Subject: Powered walking exoskeleton for rehabilitation clinics and home users

We make rehabilitation equipment and sell it to clinics and, through them, to people with paraplegia. We want a powered walking exoskeleton for the lower body, with driven hips and knees. The wearer balances on two forearm crutches and chooses between sitting, standing, walking and stairs without letting go of them for long. We expect to build 120 a year. It is a premium product: safety and fit come before cost.

One machine must adjust to wearers from 160 to 190 cm tall who weigh up to 100 kg. They wear their own laced shoes. They have no feeling in their legs, so nothing hard may press on the skin. To sit properly they need at least 90 degrees of hip bend and 100 of knee bend. Walking pace should reach 0.4 m/s.

Each hip and knee must give 125 N m for a short time. Each shin pushes forward with 600 N as the wearer rises, and the ball of each foot carries 1,000 N at every step. The machine itself may be no wider than 650 mm in any pose, so that it passes house doors. With crutches it should weigh no more than 35 kg.

A charge must last two hours of walking at an average draw of 120 W. Our chargers and test benches are for 25.9 V packs. If the charge runs out, the wearer needs another quarter of an hour to reach a chair, without a break in power. If power is lost or cut altogether, the legs must let the wearer down slowly. Protection is to be IP22.

We are a machining and assembly shop. We have no gear-generating machine and we cannot lay up composites. Fitters in the clinics have ordinary hand tools.

## Design

**What a 100 kg wearer does to the frame**

On one leg, 981 N acts midway between the hips, 213 mm inside the hip joint's inner face: 981 × 0.213 = 209 N m sideways, at every stride. The crutches take a share of it, so I design for 200 N m at each step and allow 320 N m for a hard heel strike.

At the foot, 1,000 N on the ball, 120 mm ahead of the ankle, gives 120 N m.

Rising loads the knees most. Two knees at 125 N m carry about 120 kg at a lever of 250 / 1,177 = 0.21 m, roughly half a thigh. The wearer must therefore lean forward and push on the crutches.

By common body proportions, thigh and shank are each about 0.245 of body height: 392 to 466 mm.

**Where the motors can go**

| Option | At the brief's limits | Verdict |
|---|---|---|
| Gear motor in line with the joint | It is 160 mm long: 2 × (213 + 160) = 746 mm wide | Over 650 mm |
| Linear actuator and crank | The hip turns 138°; at 69° from the middle the lever falls to 0.36, so the force rises 2.8 times | Heavy at both ends |
| Gear motor along the limb, right-angle last stage | About 560 mm wide standing | Chosen |

The hip drive lies in the thigh and the knee drive in the calf. One drive serves four times; only the stop pocket in its lid differs between hip and knee. The thigh housing ends 283 mm below the hip and the calf's head rises 55 mm above the knee. Together they need 338 mm, less than the shortest thigh.

For the ankle I weigh a third drive against a spring. Two more gear motors add 2 × 1.27 = 2.5 kg at the ends of the legs. A spring is enough to lift the toes: pressed 5 mm at 55 N/mm, it gives 275 N at 17 mm, or 4.7 N m with the foot level.

**One drive, from motor to hub**

- The motor gives 0.18 N m rated and 0.7 briefly. A 74:1 planetary gearhead and 12:42 bevel gears make 259:1. At 70% efficiency that is 32 N m rated and 0.7 × 259 × 0.7 = 127 N m peak.
- 7,500 rpm / 259 is 174°/s. A 0.4 m step in 1.0 s, with the knee bending 50° and straightening again, peaks near 157°/s.
- The 3.5:1 bevel stage leaves the gearhead only 125 / 3.5 = 36 N m.
- The bevel teeth are module 2 and 13 mm wide. At their mean radius of 35.7 mm they carry 3.5 kN.
- The output bearings straddle the gear, 55 mm apart in effect. Tilt alone gives 320 / 0.055 = 5.8 kN. With the tooth force I estimate 8 kN, against static ratings of about 15 and 16 kN.
- A steel lug meets the ends of a curved pocket in the lid. Full torque at 25.5 mm radius is 4.9 kN, so the stop is metal on metal. Hip travel is −34 to 104°, knee travel −2 to 112°.

**Carrying the sideways moment round the back**

A soft belt cannot hold 200 N m, so a rigid band joins the hips. Its sides are 88 × 16 mm and work in torsion: 200,000 / (0.295 × 88 × 16²) = 30 MPa of shear in the plain section. At the holes I estimate 96 MPa of tension, and 96 × 320/200 = 154 at a hard heel strike, against 200 for long life in 7075-T6. At 12 mm thick the heel strike would give 154 × (16/12)² = 274 MPa. The hip links hold the drives 10 mm outside the band's inner face, so that at its lower setting the band clears the thigh shells by 1.2 mm; at 6 mm it would run 2.8 mm into them.

The thigh slider is 40 × 20 mm. An estimated 155 N m at the guide's mouth gives 58 MPa in the solid bar. Where the threads weaken it I estimate 76 MPa of tension on the outer face and 165 MPa of compression at the threads. Those threads are blind from the inner face, so no thread breaks the stretched outer face. At 14 mm the threads would see 165 × (20/14)² = 337 MPa.

Guide holes 15 mm apart against slider holes 25 mm apart give 5 mm steps: 360 to 485 mm in the thigh, 355 to 480 in the shank. Two M8 screws lock each.

**Foot and shin**

A steel stirrup runs from the ankle pin down beside the heel and under the ball of the foot. A moulded footplate on it goes into the shoe. The 120 N m lands on a stop screw 24.5 mm ahead of the pin, as 4.9 kN.

The shin support hangs on an arm of 20 × 10 mm. 600 N acting 68.5 mm to its side is 41 N m. At the latch holes that gives about 135 MPa, against 200 for long life; at 8 mm thick it would be 135 × (10/8)² = 211. The arm's screws are sunk, so that no head presses on the calf strap.

**Power that fails gently**

The main battery holds 25.9 × 10 = 259 Wh, or 2.2 h at 120 W. The reserve holds 52 Wh, or 26 minutes. Transistors change from one to the other without a break. Standing up takes an estimated 54 A; the main battery gives 80 A and the reserve 60 A.

The stop button opens one enable line. Without it, a relay puts 0.47 Ω across each motor, which then brakes. I estimate 50°/s under 100 N m.

One 7 mm cable runs from the pack to each hip and one on to each knee. Four 0.75 mm² cores share each pole: 27 / 4 = 6.8 A each. Clips or ties take the pull behind the entries. No wire goes to the feet. A radio unit on the wrist selects the mode.

**How 120 sets a year are made**

| Pieces | Material | Process and what it asks |
|---|---|---|
| Drive frames, lids, hip links, sliders, shank bars | 7075-T6 | Milled; link and gear case are one piece, so the main bearing's seat and the motor block's need no joint between them |
| Pelvic band | 7075-T6 | Laser-cut, bent warm, holes drilled afterwards in a jig |
| Bevel gears | 16MnCr5 | Turned, teeth milled with a ball cutter, hardened, lapped in pairs; no gear generator needed |
| Hubs | 42CrMo4 | Turned from hardened and tempered bar, journals ground |
| Stirrups | Stainless 420 | Laser-cut, bent, milled, hardened |
| Footplates | PA6-GF30 | Moulded, with draft; no lay-up |
| Leg housings, pack | PC-ABS; V0 grade for the pack | Moulded; left and right outer shells share a tool, and only the drilled cable holes differ |
| Shin shells, switch panel, wrist case | PA12 | Printed in powder; no tool |
| Pads, straps | Fabric | Cut; pads wrapped or set to shape |

Gear motors, bearings, seals, batteries, buckles and crutches are bought.

**Building and servicing it**

1. Press the large bearing, seal and hub into the frame; bolt on the gear and lug.
2. Build the pinion and motor as a stack, lower it into mesh, close the lid and set the preload.
3. Slide in the servo board and close the shells. With the shells off, the board comes out without opening the gears.
4. Join feet, calves, thighs and hip links, and add the knee brackets and leg straps.
5. Bolt the pack and then the legs to the band, and add the belts. The fitter sets the lengths with a hex key.

**Verdicts, and what I gave up**

| Target | Verdict |
|---|---|
| 160 to 190 cm | Met for leg length: 392 to 466 mm lies inside both ranges; missed for hip width |
| 100 kg wearer | To be tested; tensile stresses at each stride are estimated below the long-life limits, but in the hip links by only 5%, 190 MPa against 200, so these must be stronger |
| Own laced shoes | Missed in part: one footplate, for sizes 42 to 44, and the shoe must be wide; the footplate must go under the shoe, with a rubber tread below, and be strapped to it, and the stirrup and ankle height be worked out anew |
| Nothing hard on the skin | Missed at the heel: the footplate's hard cup has no lining, and must leave the shoe with the new footplate. The ankle pin's head, 4.5 mm from an ankle 75 mm wide, needs a soft cover. The rest is to be tested on wearers; band, hip links, uprights and cuffs are padded |
| Hip 90°, knee 100° | Met: 104° and 112° |
| Modes and stairs, on crutches | Stairs not shown: one knee's 125 N m carries 120 kg at only 125 / 1,177 = 0.11 m, so the share of crutches and handrail must be worked out. Pressing a key on the wrist takes the other hand off its crutch briefly; wearers must try it |
| 0.4 m/s | Drive speed is enough at 24 V; at 18.7 V, where the main battery is dropped, it falls to about 174 × 18.7/24 = 136°/s, so a longer, slower step must be worked out for a low battery; gait to be tested |
| 125 N m | To be tested: 127 N m by calculation, on an assumed 70% efficiency |
| 600 N at the shin | Arm met by calculation, 135 MPa against 200 for long life; printed shin shell to be tested |
| 1,000 N at the ball | To be tested: an estimated 0 to 290 MPa at each step, 0.63 of the long-life limit by Goodman's rule, or 0.79 with the machine's own weight |
| 650 mm wide | Met: about 560 mm standing, about 588 with both legs raised forward; to be measured again at the widest hip setting |
| 35 kg | To be weighed: the pieces add up to about 32 kg, 4.7 kg over my first budget, which leaves 3 kg for the changes named here |
| Two hours at 120 W, 25.9 V | Met by a new battery, 2.2 h; missed by one aged to 80%, 0.8 × 259 / 120 = 1.7 h, so the main battery must grow to 240 / (0.8 × 25.9) = 11.6 Ah; the draw is to be tested |
| Quarter-hour reserve | Met by capacity: 26 minutes |
| Slow descent | To be tested |
| IP22 | To be tested |
| Premium cost | Not costed |

The weak spots are my own trade-offs:

- In the hip links a 320 N m heel strike stays below yield but above the long-life limit: 190 × 320/200 = 304 MPa at the lower threads, so it may come only now and then. Nothing ensures that, so stronger links are to be worked out, and must hold the drives clear of the band.
- The band stays below its limit even with each hip 31 mm further out, at 154 × (213 + 31)/213 = 176 MPa, but only on paper; a trial bend and a fatigue test must prove it.
- There is no friction brake, so an unpowered leg sinks and does not hold.
- The 364 mm between the hip pads is fixed; broader wearers need another band. It must be made adjustable in width; 650 − 588 = 62 mm is left for that and for the stronger links together. Wider settings raise the sideways moment; the band's 16 mm allows for that, but drives and thigh sliders are to be checked for it.
- The stirrup has little margin, and its edge must stay polished. It must be thick enough to last with a scratched edge; that size is to be worked out and fatigue-tested.

The model that follows doesn't have the stronger hip links and stirrup, the new footplate, the covered ankle pin, the larger battery or the adjustable hip width yet. Don't release it before the links and stirrup are strong enough and the band has passed its tests, because a break could drop the wearer. The other four must also come before release, because your brief asks for what they bring.

design.py (build123d, millimetres) builds the pieces and their assembly, and ends with product, the parts list, where each made piece names the folder of its shop programs. Its other words: bodies: what moves as one, the first standing still; joins: how the copies of a body hold; joints: a tree, each at 0 in the pose drawn; stops: copies that meet at the end of a range; couples: gears, screws, belts and cables; followers: pushed along until they touch; springs: their two ends; cables: drawn only; order: each copy with the way it comes from, and how far; show: about six seconds of the product at work; beside: lies by the product; bends: pressed aside as the other moves; carries: the load of its use; yearly: how many are made in a year; spec: the ratings, loads, sizes and flows of such a product; drives: what moves each axis; tools: tool points with their payload; balances: it walks, flies, swims or balances. Part 1 of 4:

FILE: design.py
"""Powered lower-body walking exoskeleton: driven hips and knees, sprung ankles, battery pack on a pelvic band."""
import functools
import math

from build123d import *


# ---- Skeleton. The wearer faces -y; side is +1 for his left and -1 for his right.
SIDES = {"left": 1, "right": -1}
HIP_X = 213  # middle to the inner face of the hip case; the thigh shells clear the band at its lower setting by 1.2
CANT = 3.5  # each leg leans inward
THIGH = 425  # set between 360 and 485 in steps of 5
SHANK = 420  # set between 355 and 480 in steps of 5
ANKLE_HEIGHT = 80
HIP_POSE = {"left": 15, "right": 2}
KNEE_POSE = {"left": 16, "right": 14}
ANKLE_POSE = {"left": 6, "right": 12}
HIP_RANGE, KNEE_RANGE, ANKLE_RANGE = (-34, 104), (-2, 112), (-8, 15)
HIP_MID, KNEE_MID = sum(HIP_RANGE) / 2, sum(KNEE_RANGE) / 2

# ---- Standard threads and screws
PITCH = {2: 0.4, 2.5: 0.45, 3: 0.5, 4: 0.7, 5: 0.8, 6: 1, 8: 1.25, 12: 1.75}
CORE = {2: 1.6, 2.5: 2.05, 3: 2.5, 4: 3.3, 5: 4.2, 6: 5, 8: 6.8, 12: 10.2}
CLEAR = {2: 2.4, 2.5: 2.7, 3: 3.4, 4: 4.5, 5: 5.5, 6: 6.6, 8: 8.5}
CAP_HEAD = {2.5: (4.5, 2.5, 2), 3: (5.5, 3, 2.5), 4: (7, 4, 3), 5: (8.5, 5, 4), 6: (10, 6, 5)}  # across, high, key
BUTTON_HEAD = {3: (5.7, 1.65, 2), 4: (7.6, 2.2, 2.5), 5: (9.5, 2.75, 3), 6: (10.5, 3.3, 4), 8: (14, 4.4, 5)}
SUNK_HEAD = {4: (8.96, 2.5), 5: (11.2, 3), 6: (13.44, 4)}
LEAD_IN = 0.5
TIGHT, PINION_TIGHT = 0.02, 0.012  # interference of the output bearings' rings, and of the pinion's k5 seat

# ---- Drive, four alike: z is the joint axis, outward
STACK_Z = 36  # motor axis
BOSS_R, CASE_R, CAVITY_R, RIM_R = 48, 51, 43, 47
LEDGE_Z, TROUGH_Z, FLOOR_Z, RAIL_Z, SPLIT_Z = 6.5, 8, 16.5, 20, 32
FLAT_Y, FRAME_END = -46, -268
SPINE_W, RAIL_W, WING_W, TROUGH_W, THROAT_W = 64, 68, 78, 42, 32
SILL_W, SILL_Z = 20, 25  # the throat narrows under the pinion
NECK_W, NECK_TAPER, NECK_R = 87, (-66, -104), 30  # the neck carries the hip's sideways moment into the gear case
RIB_Z, RIB_END, CRADLE_W = (16, 27), -94, 81  # it has a rib on each side of the motor block's cradle
ROOT_R, CRADLE_R, RIB_HEAD = 3, 4, (-42, 50)  # cradle and ribs meet the case in round roots; where the ribs do, and at what slant
NOSE_W, NOSE_R, BROW_T, BROW_Z = 45, 1, 6, 58  # frame and lid close on the motor block's face with a sealed land, 3 wide at the least, all round its bore
BAY_END, BAY_LANDS = -176, (-249.5, -241.5, -186.5)  # the servo board's bay is open to the frame's end, so that the board slides out under the motor
LID_Z = SPLIT_Z  # metal on metal with liquid sealant, so that the bearings keep their preload
LID_FLANGE_Z, LID_DOME_Z, LID_TOP_Z, LID_DOME_R, LID_CAP_R = 37.5, 45, 54.5, 33, 25
SPIGOT_Z, SPIGOT_BORE, TUNNEL_Z, TUNNEL_Y = 30, 80, 51.5, -27.5
RIM_SCREWS = [(RIM_R * math.cos(math.radians(a)), RIM_R * math.sin(math.radians(a))) for a in range(-30, 211, 60)] + [(-27, -41.5), (27, -41.5)]
RIM_DOWEL = [(RIM_R, 0)]
# The output bearings stand back to back, 55 apart in effect: 320 N m of tilt at heel strike and the tooth force give 8 kN, against static ratings of 15 and 16
MAIN_BEARING, LID_BEARING, PINION_BEARING, LID_CUP_W = (60, 78, 10), (20, 37, 12), (25, 42, 9), 9  # bore, outside, width
SEAL = (70, 78, 5)  # slim lip seal, type G
MAIN_SHOULDER_D, LID_SHOULDER_D, PINION_SHOULDER_D, LID_BEARING_Z = 73, 33, 37, 34
HUB_FACE_Z, HUB_END_Z, HUB_PILOT_D, HUB_PILOT_H, HUB_COLUMN_Z, HUB_BORE = -1, 51, 30, 4, 31, 24
MAGNET_H, MAGNET_TOP = 3, 0.5
BOLT_R = 22.5
HUB_BOLTS = [(BOLT_R * math.cos(math.radians(a)), BOLT_R * math.sin(math.radians(a))) for a in range(0, 360, 60)]
HUB_DOWELS = [(0, BOLT_R), (0, -BOLT_R)]
HUB_THREAD, PINION_THREAD, NUT_WALL, NUT_H = LID_BEARING[0], PINION_BEARING[0], 5, 5  # M20 x 1 and M25 x 1
MODULE, PINION_TEETH, GEAR_TEETH, PRESSURE_ANGLE, FACE_WIDTH = 2, 12, 42, 20, 13
# Stub teeth, lapped in pairs and run in lithium EP grease. The flanks bear 905 MPa at the rated torque, against 1500 for ever,
# and 1790 at the peak, against 2400 for 100 000 meshes; the pinion's root then bears 475
ADDENDUM, SHIFT, BACKLASH = 0.8, 0.3, 0.16
CONE = MODULE / 2 * math.hypot(PINION_TEETH, GEAR_TEETH)
BEVEL_RATIO, GEARHEAD_RATIO = GEAR_TEETH / PINION_TEETH, 74
GEAR_Z, GEAR_WEB_Z, LUG_FOOT_Z, LUG_TOP_Z = 17, 21.5, 25.5, 42
STOP_R, STOP_W, STOP_DEPTH, LUG_W, LUG_HALF, LUG_DOWEL = 25.5, 8, 10.5, 7.6, 9, 2.5
STOP_ANGLE = {joint: (b - a) / 2 + LUG_HALF - math.degrees((STOP_W - LUG_W) / 2 / STOP_R) for joint, (a, b) in (("hip", HIP_RANGE), ("knee", KNEE_RANGE))}
SENSOR_SCREWS = [(0, 22), (0, -22)]
CAP_RIM_D, CAP_RIM_T, CAP_FOOT_Z, CAP_FLOOR_Z, CAP_ROOMS = 39, 1, 48, (52, 52.8), (32, 22)  # the cap's floor passes between magnet and sensor
O_RING, O_GROOVE, O_RING_Z = (34, 1.5), (34.7, 2), 51  # ISO 3601 groove: squeezed by 24%, filled to 78%
# along the motor axis, from the joint axis
COLLAR_Y, LIP_Y, BLOCK_END, BEARING_END, PINION_END, FLANGE_END = -47, -47.5, -78, -80, -88, -96
COLLAR_D, SPACER_H = 28, LIP_Y - BEARING_END - 3 * PINION_BEARING[2]  # two bearings in tandem behind the teeth, and one against them
SPACERS = {"outer": (PINION_SHOULDER_D, PINION_BEARING[1] - 0.1), "inner": (PINION_BEARING[0] + 0.1, 30)}
GEARHEAD_D, GEARHEAD_END, MOTOR_D, MOTOR_END, ENCODER_D, ENCODER_END = 52, -174.5, 40, -245.5, 32, -256
GEARHEAD_PILOT, GEARHEAD_SHAFT, SOCKET_DEPTH, KEY_W, KEYWAY_DEPTH = 32, 12, 25, 4, 20  # face of a 52 mm planetary gearhead, DIN 6885 key
GEARHEAD_SCREWS = [(20 * math.cos(math.radians(a)), 20 * math.sin(math.radians(a))) for a in range(45, 360, 90)]
BLOCK_W, FLANGE_W, BLOCK_TOP, BELLY_W, WING_T = 60, 59, 25, 30, 8
FLANGE_SCREWS = [(x, y) for x in (-24.5, 24.5) for y in (-10.5, 10.5)]
BLOCK_SCREWS = [(x, y) for x in (-34.5, 34.5) for y in (-55, -72)]
FOOT_Y, FOOT_X, FOOT_CHAMFER = FLAT_Y - CRADLE_R, 17, ROOT_R - (CRADLE_W - WING_W) / 2  # the block's feet stand clear of the cradle's root
BLOCK_DOWELS, FLANGE_DOWELS = [(-34.5, -62), (34.5, -62)], [(-25, 0), (25, 0)]
BOARD_T = 1.6
SERVO_BOARD, SERVO_TAIL, SERVO_AT, GAP_PAD_Y = (70, 72), (61, -54), (0, -214, 11), -10
SERVO_SCREWS = [(x, y) for x in (-30, 30) for y in (-31, 31)]
SERVO_PLUGS = {"bus a": (29.3, 15.5, 90), "bus b": (-29.3, 15.5, 90), "motor": (-29, -11.3, 90), "encoder": (-23.5, -39, 0), "angle": (23.5, -39, 0)}
ANGLE_PLUG = (0, -8)

# ---- Leg housings. sides: (y, half width); crown: (y, height, radius across); lean: of the lower end
WALL, DRAFT, SEAM_Z, SHELL_Z, LIP_H, CREASE_R = 2.5, 1.5, RAIL_Z, 4, 2, 4
HOUSINGS = {
    "thigh": dict(head=57, end=-283, lean=4, sides=[(-60, 53), (-130, 47.5), (-200, 44), (-273, 42)],
                  crown=[(70, 59, 72), (20, 66, 74), (-40, 68, 72), (-110, 67.5, 62), (-180, 65.5, 55), (-240, 63, 52), (-300, 57, 52)]),
    "calf": dict(head=55, end=-275, lean=18, sides=[(-45, 49.5), (-90, 45.5), (-180, 43.5), (-265, 42)],
                 crown=[(70, 59, 74), (20, 65, 75), (-40, 66, 70), (-110, 66, 62), (-180, 65.5, 57), (-240, 64, 55), (-300, 62, 55)])}
HOUSING_CORNER = 10
SHELL_BOSSES = {SEAM_Z: [(-35, -128), (35, -128)], SERVO_AT[2]: [(-35, -258), (35, -258)]}  # by the height at which they bear on the frame
SHELL_SCREWS = sum(SHELL_BOSSES.values(), [])
BUSH_HOLE, PLUG_HOLE, NOTCH_D, CABLE_D = 10, 16, 8, 7  # a cable is laid into a notch at the seam, or passes the hole before its contacts go into the plug
CABLE_PORTS = {"hip": (39.1, 39.1, 40.5, 45), "thigh": (40.6, -268, 25, 0), "calf": (45.6, -66, 37, -5)}  # middle of the wall, and the way out
CABLE_TIES = {"thigh": (34.8, -268, 25, 0)}  # behind the small hole a tie takes a pull on the cable
CLIP_Y, CLIP_W, CLIP_T, CLIP_REACH = -91, 10, 1.2, 10  # behind the large ones a P-clip on the motor flange does
BOOT = (14, 9, 22)  # at the hip: across the foot and the tip, and long
PORT_HOLES, PORT_SLANT, PORT_NOTCH = {"hip": PLUG_HOLE, "thigh": BUSH_HOLE, "calf": PLUG_HOLE}, 30, -4

# ---- Length sliders
SLIDER_W, SLIDER_T, GROOVE_Z, SLIDER_PLAY = 40, {"thigh": 20, "calf": 14}, 4, 0.2
KNEE_T, KNEE_BLEND_Y, KNEE_BLEND_R = 14, 30, 25  # the thigh slider's round end, and where it swells into the bar
LOCK_THREAD, MOUNT_THREAD = 14, 11  # blind from the inner face, so that the outer one, which stance stretches, is unbroken
GUIDE_W, GUIDE_FLOOR, GUIDE_TOP = 62, 4, -58
GUIDE_T = {kind: t - GROOVE_Z + GUIDE_FLOOR for kind, t in SLIDER_T.items()}
GUIDE_WINDOW = (28, -172, -84, 8)  # in the thigh's guide, under the strap holder
GUIDE_WALLS = (-25.5, 25.5)
GUIDE_SCREWS = [(x, y) for x in GUIDE_WALLS for y in (-90, -165, -261)]
GUIDE_MOUNTS = [(x, y) for y in (-72, -180) for x in GUIDE_WALLS]
GUIDE_POCKETS, GUIDE_POCKET_W, GUIDE_POCKET_DEPTH = [(-254, -187), (-158, -97)], 6, 14  # they lighten the thigh guide's walls between the screws
GUIDE_FLUTE_DEPTH = GUIDE_T["thigh"] - MOUNT_THREAD  # a flute joins them, so that the middle holes don't notch the walls' stretched edges
GUIDE_SWELL = (65, 16, 40, 30)  # the walls swell round the middle counterbores: across, long at its top and its foot, and blends
LOCK_COLUMNS = [(-10, 0), (10, 7.5)]
GUIDE_ROWS = range(-255, -194, 15)  # against the sliders' rows of 25 they give steps of 5
THIGH_ROWS, SHANK_ROWS, SLIDER_TOP = range(125, 276, 25), range(120, 271, 25), 293
THIGH_TICKS, SHANK_TICKS = (range(short + FRAME_END, short + FRAME_END + 126, 5) for short in (360, 355))
TICK_W, TICK_DEPTH, TICK_X = 1.5, 0.3, 17
LINK_R = 38
KNEE_STEP = GROOVE_Z - HUB_FACE_Z
LOWER_MOUNTS = [(x, y) for x in (-10, 10) for y in (54, 74)]
CRANK_IN, CRANK_OUT = (64, 83), (58, 76)  # heights between which the shank bar's two faces slope

# ---- Ankle: x to the rear, z outward, origin on the pivot. 1000 N on the ball of the foot bring 120 N m onto its stop and 57 N m sideways
ANKLE_T, ANKLE_STEP = 26, -15  # the shield, and its middle from the calf frame's face
SHIELD = [(-29, 2, 25), (0, -33, 18), (26, 2, 25)]
FRONT_SHOULDER, SHOULDER_X, NUT_NOTCH = 30, -32, (-14, 46, 56)
SHIELD_POCKET, SHIELD_POCKET_DEPTH = (-7, 9, 40, 54, 3.5), 3
CLEVIS_ROOF, CLEVIS_SLOPE = 15.3, 5  # the roof stops the toes going down
CHANNEL_FOOT, CHANNEL_LEAN, CHANNEL_LENGTH, CHANNEL_BOSS = (17, 15), 12, 51, 10
SPRING_D, SPRING_FREE, SPRING_SEAT, PRELOAD_THREAD = 10, 40, 39, 16  # die spring of 55 N/mm, pressed 1 to 8 mm: 4.7 N m with the foot level
PLUNGER_R, PLUNGER_H = 5, 4
STOP_SCREW_X, STOP_SCREW_TIP, STOP_SCREW_L = -24.5, 12, 25
ANKLE_PIN_D, ANKLE_BUSH = 10, (10, 12, 8)
STIRRUP_T, STIRRUP_W, STIRRUP_HEEL, STIRRUP_TOP, STIRRUP_R = 8, 32, 25, 10, 18
STIRRUP_SLANT = 28  # it slants into the shoe, and lies round the heel cup's bilge
FLARE_TOP, FLARE_Y, FLARE_R = 40, -45, 40  # its front edge sweeps forward into the sole
LINER_T = 1  # a liner on each cheek takes the sideways moment, so that the pin bears shear only
CLEVIS_W = STIRRUP_T + 2 * LINER_T + 0.2
HEEL_X, HEEL_W, HEEL_Y, CUP_WALL = -57, 63, 62, 2.5  # an ankle 75 wide clears the pin's head by 4.5
CUP_R = HEEL_W / 2 + CUP_WALL
BEND_X = HEEL_X + CUP_R - STIRRUP_R
SOLE_T, SOLE_X, SOLE_Y, BALL_Y = 6, (-82, -36), (-135, 22), -120  # the stirrup's steel runs on under the ball of the foot
SOLE_SCREWS = [(HEEL_X + 10, 10), (HEEL_X - 10, 10), (HEEL_X - 10, -24)]
HEEL_T, TOE_T, ARCH, FOOT_DRAFT = 9, 3, (-80, -175), 1
HEEL_CUP, CUP_SIDE, BILGE_END, BILGE_R = 40, (-25, 20), -64, 6
FOOT_OUTLINE = [(HEEL_X + CUP_R, ARCH[0]), (HEEL_X - CUP_R, ARCH[0]), (-106, -135, 80), (-96, -208, 30), (-36, -200, 45), (-10, -125, 80)]  # for shoe sizes 42 to 44

# ---- Pelvis: origin midway between the hips
LINK_IN, LINK_OUT, LINK_LAND, LINK_TOP, LINK_FRONT, LINK_REAR, LINK_BORE = -25, 1, -10, 160, -32, 42, 25
LINK_BLEND_Y, LINK_BLEND_R = 52, 22  # the land runs out into the hub's boss, just under the band's lower setting
BAND_T, BAND_R, BAND_FRONT, BAND_BACK, BAND_Z = 16, 64, -34, 118, (72, 160)  # its sides take 200 N m in torsion in single-leg stance
BAND_X = HIP_X + LINK_LAND
BAND_HOLES = [(y, z) for y in range(-26, 47, 12) for z in range(85, 146, 20)]
BAND_SCREWS = [(y, z) for y in (-14, 34) for z in (85, 125)]  # three depths and two heights, each on four screws
BAND_PLATE = [(70, -12, 15), (122, BAND_Z[0], 15), (138, BAND_Z[0]), (138, BAND_Z[1]), (122, BAND_Z[1], 15), (100, 295, 20)]  # its left half
BAND_WINDOWS = [[(107, BAND_Z[1], 10), (101, 197, 8), (73, 197, 10), (73, 223, 10), (97, 223, 8), (88, 281, 10)], [(63, 1, 10), (107, BAND_Z[0], 10)]]  # their left halves
BAND_EYES, BAND_EYE_D = [(x, sum(BAND_Z) / 2) for x in (-52, 0, 52)], 42
UPRIGHT_W, UPRIGHT_T, UPRIGHT_Y, UPRIGHT_Z = 40, 10, 6, (90, 315)
UPRIGHT_ROWS, UPRIGHT_USED, UPRIGHT_COLUMN, UPRIGHT_SLOT = range(100, 206, 15), (115, 145), 10, (220, 266)  # it sets in steps of 15
ANCHOR_T, ANCHOR_H, ANCHOR_SCREWS, ANCHOR_SLOT = 3, 76, (-30, 10), (34, 39)  # the screws' heights from the middle of the belt
BELT_Z = {"upper": 277, "lower": 115}
BELT_FRONT, BELT_CORNER, BELT_SLOPE, BELT_W = -135, 122, 35, 50
BELT_FRONT_R, BELT_SIDE_R, SLIDE_AT = 60, 26, 44  # each half of a belt runs back from the buckle through its slide, and lets out by 110
ANCHOR_AT = {"upper": (HIP_X + LINK_IN + ANCHOR_T / 2, UPRIGHT_Y - UPRIGHT_COLUMN), "lower": (BAND_X + BAND_T + ANCHOR_T / 2, BAND_SCREWS[0][0])}
BACK_PAD_T, LINING_T, PAD_T, BOLSTER = 12, 6, 4, (35, 30, 10)
HIP_PAD_HOLE = 14  # over the hub's screws, which stand 5 degrees either way on the left and the right
BOLSTERS = [(0, -6, 0), *((side * x, z, side * angle) for side in (1, -1) for x, z, angle in ((38, -6, 0), (82, 0, 55), (103, 30, 55), (124, 60, 55)))]
TILT_Z, TILT_BOX, TILT_BOARD, TILT_SCREWS, TILT_PLUG = 199, (32, 46, 12), (26, 40), [(0, -15), (0, 15)], (9, 0, 90)

# ---- Pack: x to the wearer's right, y up, z to the rear
PACK_W, PACK_FOOT_W, PACK_Y, PACK_D, PACK_CORNER, PACK_EDGE = 280, 170, (52, 150, 312), 80, 16, 8
PACK_RIM, PACK_DRAFT, PACK_CORE_DRAFT = 4, 3, 0.75  # the wall thickens toward the seam
SEAM_GROOVE, SEAM_TONGUE, CORD_D = (2, 3), (1.6, 1.6), 2  # wide and deep; over the top the tongue squeezes a cord by 30%, and below the seam drains
PACK_MOUNTS = [(x, y) for x in (-85, 85) for y in (105, 210)]
PACK_SCREWS, WELL_FLOOR = [(-70, 68), (70, 68), (-125, 205), (125, 160), (-125, 297), (34, 297), (125, 297)], 3
PANEL_Y, PANEL_L, PANEL_W, PANEL_DEPTH, PANEL_CHIN = 227, 90, 34, 9, 22
PANEL_SWITCH, PANEL_STOP, PANEL_JACK = 25, -3, -28
STOP_BUTTON_H = 17  # it stands 6 proud of the panel's rim, for a palm
MAIN_BATTERY, MAIN_BATTERY_AT = (135, 74, 66), (-42, 261)
RESERVE_BATTERY, RESERVE_BATTERY_AT = (36, 74, 66), (61, 261)
TRAY, TRAY_T, TRAY_HOLE, CUSHION_T = (-118, 88, 217, 307), 20, 15, 6  # the batteries squeeze each cushion by a quarter
POWER_BOARD, POWER_AT, MAIN_BOARD, MAIN_AT, PACK_BOARD_Z = (122, 92), (49, 158), (96, 64), (-66, 164), 11
POWER_PLUGS = {"main": (-38, 38, 0), "reserve": (19, 38, 0), "left": (-31, -38, 0), "right": (15, -38, 0), "link": (-56, 4, 90),
               "switch": (55, 23, 90), "stop": (55, 8, 90), "charge": (55, -7, 90)}
MAIN_PLUGS = {"link": (42, 0, 90), "tilt": (-41, 6, 90)}
TILT_PORT_Y = 175
PACK_TIE = PACK_RIM / 2 + 4.55  # from the middle of the wall to the tie that lies against each grommet
BEEPER_AT, SOUND_HOLES = (4, -20), [(x, y) for x in range(-10, 11, 5) for y in range(-10, 11, 5) if abs(x * y) < 100]

# ---- Leg straps: x from the holder toward the other leg, y forward
WEB_T, WEB_W, BUCKLE_HOOKS = 1.5, 38, (-37, 18)
BUCKLE_BUTTON, BUTTON_FLANGE = (-25, -5, -11, 11, 6), (-26.5, -3.5, -12.5, 12.5, 7.5)
HOOK_R, LAYER = (ANCHOR_T + WEB_T) / 2, WEB_T + 0.1
BAR_W, LADDER_BAR, LADDER_LIP, STRAP_TAIL = 4, 10, (19, 22), 150  # a leg strap is pulled tight by its tail in the ladder lock, and lets out by 120
HOLDER_T, HOLDER_KINK, HOLDER_W, UPPER_SPACER, LOWER_SPACER = 3, 18, 66, 3, 10
CUFFS = {"upper": dict(width=169, half=85, outer=50, inner=42, buckle=107), "lower": dict(width=143, half=66, outer=40, inner=33, buckle=90)}
UPPER_CUFF_Y, LOWER_CUFF_Y, BRACKET_Y = -140, 108, -88
CALF_X, CALF_Y, CALF_R, SHIN_CUSHION_T, SHIN_SHELL_T = (13, 134), (-64, 72), 44, 8, 5
ARM_T, ARM_TIP, ARM_END, RING_Y, RING_T = 10, 20, 109, 95, 12
RING_X, RING, RING_EYE, SWIVEL_D, SWIVEL_LUG = sum(CALF_X) / 2, (76, 48), (56, 28), 6, 20
LATCH_HOLES = [(RING_Y + step, 0) for step in (-8, 0, 8)]
LATCH_Y, LATCH_THREAD, LATCH_TRAVEL = -25.5, 15, 4  # the pin catches 3.5 deep and clears by 0.5

# ---- Carried by the wearer
CRUTCH_TIP = {"left": (835, -60), "right": (-500, -120)}
CRUTCH_HAND = {"left": (470, -30, 965), "right": (-390, -30, 980)}
CRUTCH_TURN = {"left": 0, "right": 35}
CRUTCH_LENGTH, CRUTCH_D = 985, 25
WRIST_AT, WRIST_R, WRIST_STRAP_W = (-400, -150, 21), 28, 20
WRIST_BUCKLE_X, WRIST_SEWN_BAR, WRIST_TAIL, WRIST_FLOOR = -5, 2, 45, 1.4
WRIST_CASE, WRIST_BOARD, WRIST_SCREWS, WRIST_KEYS = (48, 42, 14), (42, 36), [(-17, 14), (17, -14)], [(-11, -12), (-1, -12), (9, -12)]

CUT = Mode.SUBTRACT


# ======== Shapes that many pieces use
def polar(r, angle):
    return r * math.cos(math.radians(angle)), r * math.sin(math.radians(angle))


def turn(points, angle):
    c, s = polar(1, angle)
    return [(x * c - y * s, x * s + y * c) for x, y in points]


def slope(angle):
    return math.tan(math.radians(angle))


def legs(corners):
    """A path through corners (x, y, radius), as straights and arcs: (x, y, heading, length, curvature)."""
    out, here = [], corners[0][:2]
    for a, b, c in zip(corners, corners[1:], [*corners[2:], None]):
        heading = math.atan2(b[1] - a[1], b[0] - a[0])
        bend = math.remainder(math.atan2(c[1] - b[1], c[0] - b[0]) - heading, math.tau) if c and len(b) > 2 else 0
        back = b[2] * math.tan(abs(bend) / 2) if bend else 0
        start = (b[0] - back * math.cos(heading), b[1] - back * math.sin(heading))
        if math.dist(here, start) > 1e-6:
            out.append((*here, heading, math.dist(here, start), 0))
        here = start
        if back:
            out.append((*start, heading, abs(bend) * b[2], math.copysign(1 / b[2], bend)))
            here = (b[0] + back * math.cos(heading + bend), b[1] + back * math.sin(heading + bend))
    return out


def length(path):
    return sum(leg[3] for leg in path)


def along(path, s, left=0):
    """The place and heading at the distance s along a path, so far to its left."""
    for k, (x, y, heading, run, curve) in enumerate(path):
        if s <= run or k == len(path) - 1:
            break
        s -= run
    to = heading + curve * s
    if curve:
        x, y = x + (math.sin(to) - math.sin(heading)) / curve, y - (math.cos(to) - math.cos(heading)) / curve
    else:
        x, y = x + s * math.cos(to), y + s * math.sin(to)
    return x - left * math.sin(to), y + left * math.cos(to), to


def trimmed(path, cut, end=None):
    """The path, shorter by cut at each end, or from cut up to the distance end."""
    out, s = [], 0
    for leg in path:
        a, b = max(s, cut), min(s + leg[3], end or length(path) - cut)
        if b > a:
            out.append((*along(path, a), b - a, leg[4]))
        s += leg[3]
    return out


def path_edges(path, left=0):
    points = [[along([leg], f * leg[3], left)[:2] for f in (0, 0.5, 1)] for leg in path]
    return [Edge.make_three_point_arc(*p) if leg[4] else Edge.make_line(p[0], p[2]) for leg, p in zip(path, points)]


def outline(corners):
    """A face inside corners (x, y) or (x, y, radius)."""
    path = legs([corners[-1][:2], *corners, corners[0], corners[1][:2]])
    first = 2 if len(corners[0]) > 2 and corners[0][2] else 1
    return Face(Wire(path_edges(path[first:-1])))


def symmetric(half):
    return outline(half + [(-x, *rest) for x, *rest in half[::-1]])


def slab(x0, x1, y0, y1, r=0):
    return outline([(x0, y0, r), (x1, y0, r), (x1, y1, r), (x0, y1, r)])


def strip(width, y0, y1, r=0):
    return slab(-width / 2, width / 2, y0, y1, r)


def panel(width, height, r=0):
    return strip(width, -height / 2, height / 2, r)


def disc(r, at=(0, 0)):
    return Pos(*at) * Face(Wire.make_circle(r))


def oval(long, wide):
    return Face(Wire(path_edges([(-(long - wide) / 2 * k, -wide / 2 * k, a, long - wide, 0) for k, a in ((1, 0), (-1, math.pi))]
                                + [((long - wide) / 2 * k, -wide / 2 * k, a, math.pi * wide / 2, 2 / wide) for k, a in ((1, 0), (-1, math.pi))])))


def sector(r0, r1, a0, a1, round_ends=False):
    arcs = [Edge.make_three_point_arc(*(polar(r, a) for a in (a0, (a0 + a1) / 2, a1))) for r in (r0, r1)]
    for a, way in ((a0, -1), (a1, 1)):
        ends = turn([(r0, 0), ((r0 + r1) / 2, way * (r1 - r0) / 2), (r1, 0)], a)
        arcs.append(Edge.make_three_point_arc(*ends) if round_ends else Edge.make_line(ends[0], ends[2]))
    return Face(Wire(arcs))


def prism(sketch, z0, z1, mode=Mode.ADD, plane=Plane.XY):
    """Extrudes a sketch between two heights over a plane, into the part that is being built."""
    extrude(plane.offset(z0).location * sketch, amount=z1 - z0, dir=plane.z_dir, mode=mode)


def holes(points, d, z0, z1, plane=Plane.XY, mode=CUT):
    with Locations(*[plane.location * Pos(x, y, (z0 + z1) / 2) for x, y in points]):
        Cylinder(d / 2, abs(z1 - z0), mode=mode)


def cones(points, d0, d1, z0, z1, plane=Plane.XY, mode=CUT):
    with Locations(*[plane.location * Pos(x, y, (z0 + z1) / 2) for x, y in points]):
        Cone(*((d0 / 2, d1 / 2) if z1 > z0 else (d1 / 2, d0 / 2)), abs(z1 - z0), mode=mode)


def rounds(points, d, z0, z1, plane=Plane.XY):
    holes(points, d, z0, z1, plane, Mode.ADD)


def tapped(points, d, mouth, end, plane=Plane.XY):
    """Blind threads, drilled three pitches deeper."""
    holes(points, d, mouth, end, plane)
    holes(points, CORE[d], mouth, end + math.copysign(3 * PITCH[d], end - mouth), plane)


def seat(d, mouth, floor, plane=Plane.XY):
    """A central bore with a lead-in."""
    holes(MIDDLE, d, mouth, floor, plane)
    cones(MIDDLE, d + 2 * LEAD_IN, d, mouth, mouth + math.copysign(LEAD_IN, floor - mouth), plane)


def countersinks(points, d, face, way, plane=Plane.XY, mode=CUT):
    across = SUNK_HEAD[d][0]
    cones(points, across, d, face, face + way * (across - d) / 2, plane, mode)


def spin(profile, mode=Mode.ADD):
    """Revolves a profile of (r, z) about z."""
    revolve(Plane.XZ.location * outline(profile), Axis.Z, mode=mode)


def turned(profile):
    with BuildPart() as piece:
        spin(profile)
    return piece.part


def sleeve(bore, outside, height, z=0):
    return turned([(bore / 2, z), (outside / 2, z), (outside / 2, z + height), (bore / 2, z + height)])


def plate(sketch, thickness, *drilled):
    with BuildPart() as piece:
        prism(sketch, 0, thickness)
        for points, d in drilled:
            holes(points, d, 0, thickness)
    return piece.part


def ribbon(path, t):
    """The section of a strip that is bent along a path."""
    ends = [Edge.make_line(along(path, s, t / 2)[:2], along(path, s, -t / 2)[:2]) for s in (0, length(path))]
    return Face(Wire(path_edges(path, t / 2) + path_edges(path, -t / 2) + ends))


def pad_edges(path, rows):
    """(distance, lower edge, upper edge) at even steps; rows are (share of the length, lower, upper), blended."""
    count = round(length(path) / 5)
    raw = []
    for k in range(count + 1):
        a, b = next((a, b) for a, b in zip(rows, rows[1:]) if k / count <= b[0])
        raw.append([u + (v - u) * (k / count - a[0]) / (b[0] - a[0]) for u, v in zip(a[1:], b[1:])])
    for _ in range(3):
        raw = [raw[0], *([(u + 2 * v + w) / 4 for u, v, w in zip(*three)] for three in zip(raw, raw[1:], raw[2:])), raw[-1]]
    return [(k * length(path) / count, *edge) for k, edge in enumerate(raw)]


def both_ways(rows):
    return rows + [(1 - f, low, high) for f, low, high in rows[::-1]]


def pad(path, t, rows):
    """A flat-cut pad, wrapped along a path."""
    stations = pad_edges(path, rows)
    rails = [[Vector(*along(path, row[0], left)[:2], row[edge]) for row in stations] for left, edge in ((t / 2, 1), (-t / 2, 1), (-t / 2, 2), (t / 2, 2))]
    curves = [Edge.make_spline(rail, parameters=[row[0] for row in stations]) for rail in rails]
    skin = [Face.make_surface_from_curves(a, b) for a, b in zip(curves, curves[1:] + curves[:1])]
    ends = [Face(Wire.make_polygon([rail[k] for rail in rails])) for k in (0, -1)]
    with BuildPart() as piece:
        add(Solid(Shell(skin + ends)).fix())
    return piece.part


def webbing(path, width):
    with BuildPart() as piece:
        prism(ribbon(path, WEB_T), -width / 2, width / 2)
    return piece.part


def handed(part, side):
    """The left piece as it is, or its mirror image."""
    return part if side > 0 else mirror(part, Plane.YZ)


def corner_holes(size, inset=4.5):
    return [(x * (size[0] / 2 - inset), y * (size[1] / 2 - inset)) for x in (-1, 1) for y in (-1, 1)]


def shifted(points, by):
    return [(x + by[0], y + by[1]) for x, y in points]


MIDDLE = [(0, 0)]
STACK = Plane((0, 0, STACK_Z), x_dir=(-1, 0, 0), z_dir=(0, 1, 0))  # the motor's axis, toward the joint
UNSTACK = Plane(STACK.location.inverse())


# ======== Drive
def case_outline():
    with BuildSketch() as case:
        Circle(CASE_R)
        add(strip(SPINE_W, FLAT_Y, 0, 2))
        add(strip(4 * CASE_R, 2 * FLAT_Y, FLAT_Y), mode=CUT)
        fillet([v for v in case.vertices() if abs(abs(v.X) - SPINE_W / 2) < 0.01 and v.Y > FLAT_Y + 3], 6)
    return case.sketch


def keyhole(r, width, end, blend, corner=5):
    with BuildSketch() as key:
        Circle(r)
        add(strip(width, end, 0, corner))
        fillet([v for v in key.vertices() if abs(abs(v.X) - width / 2) < 0.01 and v.Y > -r], blend)
    return key.sketch


def frame_outline():
    with BuildSketch() as frame:
        Circle(CASE_R)
        w, r = WING_W / 2, RAIL_W / 2
        right = [(w, 0), (w, -134, 8), (r, -146, 8), (r, -243, 8), (w - 0.5, -253, 4), (w - 0.5, -263, 4), (SPINE_W / 2, FRAME_END, 3)]
        add(outline([(-c[0], *c[1:]) for c in right] + right[::-1]))
        fillet([v for v in frame.vertices() if abs(abs(v.X) - w) < 0.01 and v.Y > FLAT_Y], 10)
    return frame.sketch


def neck_outline():
    with BuildSketch() as neck:
        Circle(CASE_R)
        add(symmetric([(WING_W / 2, NECK_TAPER[1] - 5), (WING_W / 2, NECK_TAPER[1], NECK_R), (NECK_W / 2, NECK_TAPER[0], NECK_R), (NECK_W / 2, 0)]))
        fillet([v for v in neck.vertices() if abs(abs(v.X) - NECK_W / 2) < 0.01 and v.Y > FLAT_Y], 10)
    return neck.sketch


def rooted_recess(plan, floor):
    """The room over a floor of the frame whose walls rise from a round root."""
    with BuildPart() as recess:
        prism(plan, floor, SPLIT_Z)
        fillet(recess.edges().group_by(Axis.Z)[0], ROOT_R)
    return recess.part


def make_drive_frame():
    """The link and its gear case in one."""
    x, y = shifted([polar(CASE_R, RIB_HEAD[1])], (SPINE_W / 2, RIB_HEAD[0]))[0]
    over_rib = rooted_recess(outline([(x, FRAME_END), (x, y), (SPINE_W / 2, RIB_HEAD[0], 6), (SPINE_W / 2, FRAME_END)]), RIB_Z[1])
    recesses = [over_rib, over_rib.mirror(Plane.YZ), rooted_recess(strip(CRADLE_W, FRAME_END, FLAT_Y, CRADLE_R), RAIL_Z)]
    with BuildPart() as frame:
        prism(neck_outline(), RIB_Z[0], SPLIT_Z)
        add(recesses, mode=CUT)
        prism(slab(FRAME_END, RIB_END + NECK_R, RAIL_Z, 100, NECK_R), -CASE_R, CASE_R, CUT, Plane.YZ)
        prism(frame_outline(), LEDGE_Z, RAIL_Z)
        prism(keyhole(BOSS_R, SPINE_W, FRAME_END, 10), 0, LEDGE_Z)
        seat(2 * CAVITY_R, SPLIT_Z, FLOOR_Z)
        prism(strip(THROAT_W, FLAT_Y, 0), SILL_Z, SPLIT_Z, CUT)
        prism(strip(SILL_W, FLAT_Y, 0), RAIL_Z, SILL_Z, CUT)
        holes(MIDDLE, MAIN_SHOULDER_D, 0, FLOOR_Z)
        seat(SEAL[1], 0, SEAL[2])
        holes(MIDDLE, MAIN_BEARING[1] - TIGHT, SEAL[2], SEAL[2] + MAIN_BEARING[2])
        prism(strip(TROUGH_W, FRAME_END - 10, FLAT_Y, 3), TROUGH_Z, SPLIT_Z, CUT)
        prism(strip(2 * WING_W, FRAME_END, BAY_END), SERVO_AT[2], RAIL_Z, CUT)
        prism(strip(2 * WING_W, *BAY_LANDS[1:]), TROUGH_Z, RAIL_Z, CUT)
        prism(strip(SERVO_TAIL[0], FRAME_END - 10, BAY_LANDS[0], 4), TROUGH_Z, RAIL_Z, CUT)
        prism(strip(SLIDER_W + SLIDER_PLAY, FRAME_END - 10, GUIDE_TOP + 2, 4), 0, GROOVE_Z, CUT)
        tapped(RIM_SCREWS, 4, SPLIT_Z, SPLIT_Z - 8)
        holes(RIM_DOWEL, 3, SPLIT_Z, SPLIT_Z - 6)
        holes(BLOCK_SCREWS, 5, 0, RAIL_Z)
        holes(BLOCK_DOWELS, 4, RAIL_Z - 8, RAIL_Z)
        holes(shifted(SERVO_SCREWS, SERVO_AT), 3, 0, RAIL_Z)
        holes(GUIDE_SCREWS, 4, 0, RAIL_Z)
        holes(SHELL_SCREWS, CLEAR[3], 0, RAIL_Z)
    return frame.part


def make_gear_lid(joint):
    """Hip and knee lids differ in the length of the curved pocket, whose ends stop the lug."""
    with BuildPart() as lid:
        prism(case_outline(), LID_Z, LID_FLANGE_Z)
        prism(keyhole(LID_DOME_R, NOSE_W, FLAT_Y, 4, NOSE_R), LID_FLANGE_Z, LID_DOME_Z)
        prism(keyhole(LID_CAP_R, NOSE_W, FLAT_Y, 8, NOSE_R), LID_DOME_Z, LID_TOP_Z)
        prism(strip(NOSE_W, FLAT_Y, FLAT_Y + BROW_T, NOSE_R), LID_TOP_Z, BROW_Z)
        prism(sector(SPIGOT_BORE / 2, CAVITY_R - 0.02, -55, 235), SPIGOT_Z, LID_Z)
        holes(MIDDLE, LID_SHOULDER_D, LID_Z, LID_TOP_Z)
        holes(MIDDLE, CAP_RIM_D, LID_TOP_Z - CAP_RIM_T, LID_TOP_Z)
        seat(LID_BEARING[1] - TIGHT, LID_TOP_Z - CAP_RIM_T, LID_BEARING_Z)
        prism(strip(THROAT_W - 1, 2 * FLAT_Y, TUNNEL_Y, 4), LID_Z, TUNNEL_Z, CUT)
        prism(sector(STOP_R - STOP_W / 2, STOP_R + STOP_W / 2, 90 - STOP_ANGLE[joint], 90 + STOP_ANGLE[joint], True), LID_Z, LID_Z + STOP_DEPTH, CUT)
        holes(RIM_SCREWS, CLEAR[4], LID_Z, LID_FLANGE_Z)
        holes(RIM_DOWEL, 3.1, LID_Z, LID_FLANGE_Z)
        tapped(SENSOR_SCREWS, 2.5, LID_TOP_Z, LID_TOP_Z - 6)
    return lid.part


def cap_profile():
    r, rim, under, (nut, sensor) = LID_BEARING[1] / 2 - 0.05, CAP_RIM_D / 2 - 0.1, LID_TOP_Z - CAP_RIM_T, (d / 2 for d in CAP_ROOMS)
    groove, low, high = O_GROOVE[0] / 2, O_RING_Z - O_GROOVE[1] / 2, O_RING_Z + O_GROOVE[1] / 2
    return [(0, CAP_FLOOR_Z[0]), (nut, CAP_FLOOR_Z[0]), (nut, CAP_FOOT_Z), (r - LEAD_IN, CAP_FOOT_Z), (r, CAP_FOOT_Z + LEAD_IN), (r, low), (groove, low), (groove, high), (r, high),
            (r, under), (rim, under), (rim, LID_TOP_Z), (sensor, LID_TOP_Z), (sensor, CAP_FLOOR_Z[1]), (0, CAP_FLOOR_Z[1])]


def make_bearing_cap():
    """Shuts the lid's bore over the taper roller bearing; the angle board holds it down."""
    return turned(cap_profile())


def make_cap_seal():
    with BuildPart() as ring:
        Torus((O_GROOVE[0] + O_RING[1]) / 2, O_RING[1] / 2)
    return ring.part


def thread_end(r, z, way):
    """Journal, relief and thread at the end of a shaft whose bearing ends at z."""
    return [(r, z - way * 1.5), (r - 0.8, z - way * 1.5), (r - 0.8, z + way * 0.5), (r, z + way * 0.5)]


def hub_profile():
    pilot, track, journal, r, c = HUB_PILOT_D / 2 - 0.01, SEAL[0] / 2, (MAIN_BEARING[0] + TIGHT) / 2, HUB_THREAD / 2, LEAD_IN
    foot = HUB_FACE_Z - HUB_PILOT_H
    return [(HUB_BORE / 2, foot), (pilot - c, foot), (pilot, foot + c), (pilot, HUB_FACE_Z), (track, HUB_FACE_Z), (track, SEAL[2] - 1.7), (track - 0.6, SEAL[2] - 0.5),
            (journal + 2, SEAL[2]), (journal, SEAL[2]), (journal, GEAR_Z - c), (journal - c, GEAR_Z), (pilot, GEAR_Z), (pilot, HUB_COLUMN_Z - 1), (pilot - 1, HUB_COLUMN_Z),
            (r + 1, HUB_COLUMN_Z), (r, HUB_COLUMN_Z + 1), *thread_end(r, LID_BEARING_Z + LID_BEARING[2], 1), (r, HUB_END_Z - 0.7), (r - 0.7, HUB_END_Z),
            (5, HUB_END_Z), (5, 20), (HUB_BORE / 2, 20)]


def make_output_hub():
    with BuildPart() as hub:
        spin(hub_profile())
        holes(HUB_BOLTS, 6, HUB_FACE_Z, GEAR_Z)
        holes(HUB_DOWELS, 5, HUB_FACE_Z, GEAR_Z)
    return hub.part


def pitch_angle(teeth):
    return math.asin(MODULE * teeth / 2 / CONE)


def on_cone(teeth, distance, height):
    """(r, z) of a point so far from the apex along the pitch cone, and so high above it at the heel's scale. The apex is the origin."""
    d, h = pitch_angle(teeth), height * distance / CONE
    return distance * math.sin(d) + h * math.cos(d), -distance * math.cos(d) + h * math.sin(d)


def tooth_flank(teeth):
    """One side of a tooth gap at the heel, a spherical involute from root to tip: (across, above the pitch cone); and the root's centre and radius."""
    d, pressure = pitch_angle(teeth), math.radians(PRESSURE_ANGLE)
    base, shift = math.asin(math.sin(d) * math.cos(pressure)), SHIFT if teeth == PINION_TEETH else -SHIFT
    roll = lambda g: math.acos(math.cos(g) / math.cos(base)) / math.sin(base) - math.acos(math.tan(base) / math.tan(g))
    half = (math.pi / 2 - 2 * shift * math.tan(pressure) + BACKLASH / 2 / MODULE) / teeth
    low, high = max(base + 0.001, d - MODULE / CONE), d + (ADDENDUM + shift + 0.1) * MODULE / CONE
    flank = []
    for k in range(9):
        g = low + (high - low) * (k / 8) ** 1.5
        p = Vector(*polar(math.sin(g), math.degrees(half + roll(g) - roll(d))), math.cos(g))
        reach = CONE / (p.X * math.sin(d) + p.Z * math.cos(d))
        flank.append((p.Y * reach, (p.X * math.cos(d) - p.Z * math.sin(d)) * reach))
    lean = math.atan2(flank[1][0] - flank[0][0], flank[1][1] - flank[0][1])
    return flank, flank[0][1] + flank[0][0] * math.tan(lean), flank[0][0] / math.cos(lean)


def tooth_gaps(teeth, first, apex, run_out):
    """All gaps of a straight bevel gear; they taper toward the apex."""
    flank, centre, radius = tooth_flank(teeth)
    sections = []
    for distance in (CONE - FACE_WIDTH - 2, CONE + run_out):
        def at(across, height):
            r, z = on_cone(teeth, distance, height)
            return Vector(r, across * distance / CONE, z + apex)
        sides = [[at(way * t, h) for t, h in flank] for way in (1, -1)]
        over = [at(way * (flank[-1][0] + 0.5), flank[-1][1] + 1.5) for way in (1, -1)]
        sections.append(Wire([Edge.make_three_point_arc(sides[1][0], at(0, centre - radius), sides[0][0]), Edge.make_spline(sides[0]), Edge.make_line(sides[0][-1], over[0]),
                              Edge.make_line(*over), Edge.make_line(over[1], sides[1][-1]), Edge.make_spline(sides[1][::-1])]))
    gap = Solid.make_loft(sections, ruled=True)
    return [Rot(0, 0, first + k * 360 / teeth) * gap for k in range(teeth)]


def gear_profile():
    tip, toe, bore = (ADDENDUM - SHIFT) * MODULE, CONE - FACE_WIDTH, HUB_PILOT_D / 2
    (heel_r, heel_z), (toe_r, toe_z) = on_cone(GEAR_TEETH, CONE, tip), on_cone(GEAR_TEETH, toe, tip)
    return [(bore, GEAR_Z + LEAD_IN), (bore + LEAD_IN, GEAR_Z), (heel_r, GEAR_Z), (heel_r, heel_z + STACK_Z), (toe_r, toe_z + STACK_Z), (toe_r, GEAR_WEB_Z), (bore, GEAR_WEB_Z)]


def make_ring_gear():
    with BuildPart() as gear:
        spin(gear_profile())
        add(tooth_gaps(GEAR_TEETH, 90, STACK_Z, 3), mode=CUT)
        holes(HUB_BOLTS, CLEAR[6], GEAR_Z, GEAR_WEB_Z)
        holes(HUB_DOWELS, 5.1, GEAR_Z, GEAR_WEB_Z)
    return gear.part


def pinion_profile():
    tip, r, pressed = (ADDENDUM + SHIFT) * MODULE, PINION_THREAD / 2, LIP_Y - 2 * PINION_BEARING[2]
    toe, heel = on_cone(PINION_TEETH, CONE - FACE_WIDTH + 0.5, tip), on_cone(PINION_TEETH, CONE, tip)
    return [(0, toe[1]), toe, heel, (COLLAR_D / 2, heel[1] - 3), (COLLAR_D / 2, COLLAR_Y), (r + PINION_TIGHT / 2, COLLAR_Y), (r + PINION_TIGHT / 2, pressed), (r, pressed - 1),
            *thread_end(r, BEARING_END, -1), (r, PINION_END + 0.7), (r - 0.7, PINION_END), (0, PINION_END)]


def make_bevel_pinion():
    """3.6 of wall stand between the keyway and the thread's relief. The tail is quenched with the teeth but not carburised, so it is tough."""
    with BuildPart() as pinion:
        spin(pinion_profile())
        add(tooth_gaps(PINION_TEETH, 180 / PINION_TEETH, 0, 12), mode=CUT)
        seat(GEARHEAD_SHAFT, PINION_END, PINION_END + SOCKET_DEPTH)
        prism(slab(0, GEARHEAD_SHAFT / 2 + 1.8, -KEY_W / 2, KEY_W / 2), PINION_END, PINION_END + KEYWAY_DEPTH, CUT)
    return pinion.part


def make_stop_lug():
    with BuildPart() as lug:
        prism(sector(16, STOP_R + LUG_W / 2, 40, 140), GEAR_WEB_Z, LUG_FOOT_Z)
        prism(sector(STOP_R - LUG_W / 2, STOP_R + LUG_W / 2, 90 - LUG_HALF, 90 + LUG_HALF, True), LUG_FOOT_Z, LUG_TOP_Z)
        holes(HUB_BOLTS[1:3], CLEAR[6], GEAR_WEB_Z, LUG_FOOT_Z)
        holes(HUB_DOWELS[:1], 5.1, GEAR_WEB_Z, GEAR_WEB_Z + LUG_DOWEL + 0.3)
    return lug.part


def nut_profile(thread):
    r = thread / 2
    return [(r, 0), (r + NUT_WALL / 2, 0), (r + NUT_WALL / 2, 0.5), (r + NUT_WALL, 0.5), (r + NUT_WALL, NUT_H), (r, NUT_H)]


def nut_pins(thread):
    return [(way * (thread + NUT_WALL) / 2, 0) for way in (-1, 1)]


def make_preload_nut(thread):
    with BuildPart() as nut:
        spin(nut_profile(thread))
        holes(nut_pins(thread), 2.5, NUT_H, NUT_H - 3)  # for a pin spanner
    return nut.part


def make_bearing_spacer(ring):
    return sleeve(*SPACERS[ring], SPACER_H)


def carrier_profile():
    return [(0, -6), (4.5, -6), (4.98, -5.5), (4.98, 0), (7, 0), (7, MAGNET_TOP), (3.05, MAGNET_TOP), (3.05, MAGNET_TOP - MAGNET_H), (0, MAGNET_TOP - MAGNET_H)]


def make_magnet_carrier():
    return turned(carrier_profile())


def block_section():
    w, foot = BLOCK_W / 2, RAIL_Z - STACK_Z
    return outline([(-w, foot), (w, foot), (w, 16, 2), (12, BLOCK_TOP, 10), (-12, BLOCK_TOP, 10), (-w, 16, 2)])

def make_motor_block():
    foot = RAIL_Z - STACK_Z
    with BuildPart() as block:
        prism(block_section(), BLOCK_END, FLAT_Y)
        prism(strip(WING_W, foot, foot + WING_T), BLOCK_END, FOOT_Y)
        chamfer(block.edges().filter_by(Axis.Z).group_by(Axis.Y)[0].group_by(lambda e: abs(e.center().X))[-1], FOOT_CHAMFER)
        for x in (FOOT_X, -FOOT_X - BLOCK_W):
            prism(slab(x, x + BLOCK_W, -BLOCK_TOP, foot + ROOT_R, 2), FOOT_Y, FLAT_Y, CUT)
        prism(strip(BELLY_W + 3, -BLOCK_TOP, foot), BLOCK_END, FLAT_Y)
        holes(MIDDLE, PINION_SHOULDER_D, BLOCK_END, FLAT_Y)
        seat(PINION_BEARING[1], BLOCK_END, LIP_Y)
        holes(FLANGE_SCREWS, CLEAR[4], BLOCK_END, FLAT_Y)
        holes(FLANGE_SCREWS, 8, FLAT_Y - 5, FLAT_Y)
        holes(FLANGE_DOWELS, 4, BLOCK_END, BLOCK_END + 8)
        holes(BLOCK_SCREWS, CLEAR[5], RAIL_Z, RAIL_Z + WING_T, UNSTACK)
        holes(BLOCK_DOWELS, 4.02, RAIL_Z, RAIL_Z + WING_T, UNSTACK)
    return block.part


def make_motor_flange():
    """Carries the gearhead, centres on the rear pinion bearing and clamps it. Two dowels take the gearhead's 37 N m."""
    front = BLOCK_END - 0.2
    with BuildPart() as flange:
        with BuildSketch(Plane.XY.offset(FLANGE_END)) as section:
            Circle(GEARHEAD_D / 2)
            RectangleRounded(FLANGE_W, 30, 3)
            fillet([v for v in section.vertices() if abs(math.hypot(v.X, v.Y) - GEARHEAD_D / 2) < 0.01], 7.5)
        extrude(amount=front - FLANGE_END)
        holes(MIDDLE, GEARHEAD_PILOT + 0.04, FLANGE_END, front)
        holes(MIDDLE, PINION_SHOULDER_D, FLANGE_END + 4, front)
        seat(PINION_BEARING[1] + 0.04, front, BEARING_END)
        holes(GEARHEAD_SCREWS, CLEAR[5], FLANGE_END, front)
        holes(GEARHEAD_SCREWS, 9.5, FLANGE_END + 4, front)
        holes(FLANGE_SCREWS, 4, FLANGE_END, front)
        holes(FLANGE_DOWELS, 4.02, BLOCK_END - 7, front)
        for way in (-1, 1):
            tapped([(0, CLIP_Y)], 4, way * FLANGE_W / 2, way * (FLANGE_W / 2 - 7), Plane.YZ)
    return flange.part


def bearing_ring(size, outer):
    """One ring of an angular-contact ball bearing, with its raceway."""
    bore, outside, width = size
    pitch, ball, way = (bore + outside) / 4, (outside - bore) / 8, 1 if outer else -1
    back, lip = (outside if outer else bore) / 2, pitch + way * 0.7 * ball
    with BuildPart() as ring:
        spin([(lip, 0), (back - way * 0.5, 0), (back, 0.5), (back, width - 0.5), (back - way * 0.5, width), (lip, width)])
        with Locations((0, 0, width / 2)):
            Torus(pitch, ball, mode=CUT)
    return ring.part


def roller_ring(size, outer):
    """The cup of a taper roller bearing, or its cone with the rollers drawn as one with it"""
    r, out, width, small, large = size[0] / 2, size[1] / 2, size[2], 15, 17
    if outer:
        return turned([(small, 0), (out - 0.3, 0), (out, 0.3), (out, LID_CUP_W), (large, LID_CUP_W)])
    return turned([(r, 0), (r + 3, 0), (r + 3, 0.9), (small + 0.2, 0.9), (large, LID_CUP_W), (r + 4, LID_CUP_W + 1), (r + 4, width), (r + 0.3, width), (r, width - 0.3)])


def make_output_seal():
    bore, outside, width = SEAL[0] / 2 - 0.2, SEAL[1] / 2 + 0.1, SEAL[2]  # lip and rim press
    return turned([(bore + 1, 0), (outside, 0), (outside, width), (outside - 1.2, width), (outside - 1.2, 1.2), (bore + 2, 1.2), (bore + 1.5, 2.8), (bore, 2.8), (bore, 2)])


def make_gearhead_case():
    with BuildPart() as case:
        rounds(MIDDLE, GEARHEAD_D, GEARHEAD_END, FLANGE_END)
        rounds(MIDDLE, GEARHEAD_PILOT, FLANGE_END, FLANGE_END + 3)
        holes(MIDDLE, 44, GEARHEAD_END + 6, FLANGE_END - 20)
        holes(MIDDLE, GEARHEAD_SHAFT + 0.04, GEARHEAD_END, FLANGE_END + 3)
        holes(GEARHEAD_SCREWS, 5, FLANGE_END - 10, FLANGE_END)
    return case.part


def make_gearhead_carrier():
    with BuildPart() as carrier:
        rounds(MIDDLE, 42, GEARHEAD_END + 6.1, FLANGE_END - 20.1)
        rounds(MIDDLE, GEARHEAD_SHAFT - 0.02, FLANGE_END - 21, FLANGE_END + 29)
        holes(MIDDLE, 11, GEARHEAD_END, GEARHEAD_END + 20)
        prism(slab(0, GEARHEAD_SHAFT / 2 + 1.5, 0.01 - KEY_W / 2, KEY_W / 2 - 0.01), PINION_END + 1, PINION_END + 19)
    return carrier.part


def make_motor_stator():
    with BuildPart() as stator:
        rounds(MIDDLE, MOTOR_D, MOTOR_END, GEARHEAD_END)
        holes(MIDDLE, 31, MOTOR_END + 8, GEARHEAD_END - 8)
        holes(MIDDLE, 6.06, MOTOR_END, GEARHEAD_END)
    return stator.part


def make_motor_rotor():
    with BuildPart() as rotor:
        rounds(MIDDLE, 6, ENCODER_END + 3, GEARHEAD_END + 8)
        rounds(MIDDLE, 30, MOTOR_END + 8.1, GEARHEAD_END - 8.1)
        rounds(MIDDLE, 10, GEARHEAD_END + 7, GEARHEAD_END + 19)  # sun gear
    return rotor.part


def make_motor_encoder():
    with BuildPart() as encoder:
        rounds(MIDDLE, ENCODER_D, ENCODER_END, MOTOR_END)
        holes(MIDDLE, 8, ENCODER_END + 2, MOTOR_END)
    return encoder.part


def pins(plug, pitch):
    return shifted(turn([(-pitch / 2, 0), (pitch / 2, 0)], plug[2]), plug)


def make_servo_board():
    (w, h), (tail, end) = SERVO_BOARD, SERVO_TAIL
    right = [(tail / 2, end, 2), (tail / 2, -h / 2, 1.5), (w / 2, -h / 2, 2), (w / 2, h / 2, 2)]
    return plate(outline(right + [(-x, y, r) for x, y, r in right[::-1]]), BOARD_T, (SERVO_SCREWS, 3.2), (pins(SERVO_PLUGS["motor"], 5), 1.8))


def make_angle_board():
    return plate(strip(40, -26, 26, 8), BOARD_T, (SENSOR_SCREWS, CLEAR[2.5]))


# ======== Leg housings
def housing_plan(kind, inset, z):
    """The outline at height z: a round head that tapers to a square foot."""
    h = HOUSINGS[kind]
    side = inset + abs(z - SEAM_Z) * slope(DRAFT)
    lean = h["lean"] if z > SEAM_Z else DRAFT
    end = h["end"] + inset + abs(z - SEAM_Z) * slope(lean)
    r, w, c = h["head"] - side, h["sides"][-1][1] - side, HOUSING_CORNER - side
    edges = [Edge.make_three_point_arc(*((*polar(r, a), z) for a in (-4, 90, 184))), Edge.make_line((c - w, end, z), (w - c, end, z))]
    for way in (1, -1):
        points = [polar(r, -4), *((half - side, y) for y, half in h["sides"][:-1]), (w, end + c)]
        edges.append(Edge.make_spline([(way * x, y, z) for x, y in points], [(-way * slope(4), -1, 0), (0, -1, 0)]))
        edges.append(Edge.make_three_point_arc(*((way * (w - c + x), end + c + y, z) for x, y in (polar(c, a) for a in (0, -45, -90)))))
    return Wire([edges[k] for k in (0, 4, 5, 1, 3, 2)])


def housing_wall(kind, inset, z0, z1):
    return Solid.make_loft([housing_plan(kind, inset, z) for z in (z0, z1)], ruled=True)


@functools.cache
def housing_body(kind, inset):
    """The outer half as a solid: drafted walls under a crown, meeting in a crease."""
    sections = []
    for y, top, radius in HOUSINGS[kind]["crown"]:
        arc = [(x, y, top - radius + z) for x, z in (polar(radius - inset, a) for a in (25, 90, 155))]
        foot = [(arc[2][0], y, 0), (arc[0][0], y, 0)]
        sections.append(Wire([Edge.make_three_point_arc(*arc), *(Edge.make_line(a, b) for a, b in zip([arc[2], *foot], [*foot, arc[0]]))]))
    body = (housing_wall(kind, inset, SEAM_Z, 72) & Solid.make_loft(sections)).solids()[0]
    return body.fillet(CREASE_R - inset, [e for e in body.edges() if min(v.Z for v in e.vertices()) > SEAM_Z + 1])


def cable_port(name, side, places=CABLE_PORTS, slant=0):
    x, y, z, angle = places[name]
    out = polar(1, angle + slant)
    return Plane((side * x, y, z), x_dir=(0, 0, 1), z_dir=(side * out[0], out[1], 0))


@functools.cache
def outer_moulding(kind):
    with BuildPart() as room:
        add(housing_body(kind, WALL))
        add(housing_wall(kind, WALL / 2, SEAM_Z, SEAM_Z + LIP_H + 0.2))
        cones(SHELL_SCREWS, 6.8, 7.8, SEAM_Z, 70)
        for x, y in SHELL_SCREWS:  # ribs tie the bosses to the wall
            loft([Pos(x * 1.3, y, z) * panel(18, t) for z, t in ((SEAM_Z + 4, 1.2), (70, 2.2))], mode=CUT)
        for z, bosses in SHELL_BOSSES.items():
            cones(bosses, 4, 3.88, z, z + 6, mode=Mode.ADD)
            cones(bosses, 3.88, 3.05, z + 6, z + 49, mode=Mode.ADD)
        add(housing_wall(kind, 0, SEAM_Z + 10, 72) - housing_body(kind, WALL), mode=CUT)
    with BuildPart() as shell:
        add(housing_body(kind, 0))
        cones(SHELL_BOSSES[SERVO_AT[2]], 6.62, 6.8, SERVO_AT[2], SEAM_Z, mode=Mode.ADD)
        add(room.part, mode=CUT)
    return shell.part


SHELL_PORTS = {"thigh": ("hip", "thigh"), "calf": ("calf",)}


def make_outer_shell(kind, side):
    """Left and right come from one mould; the cable holes are drilled on the rear side."""
    with BuildPart() as shell:
        add(outer_moulding(kind))
        for port in SHELL_PORTS[kind]:
            holes(MIDDLE, PORT_HOLES[port], -4, 4, cable_port(port, side))
        if kind == "thigh":
            holes([(PORT_NOTCH, 0)], NOTCH_D, -4, 4, cable_port(kind, side))
    return shell.part
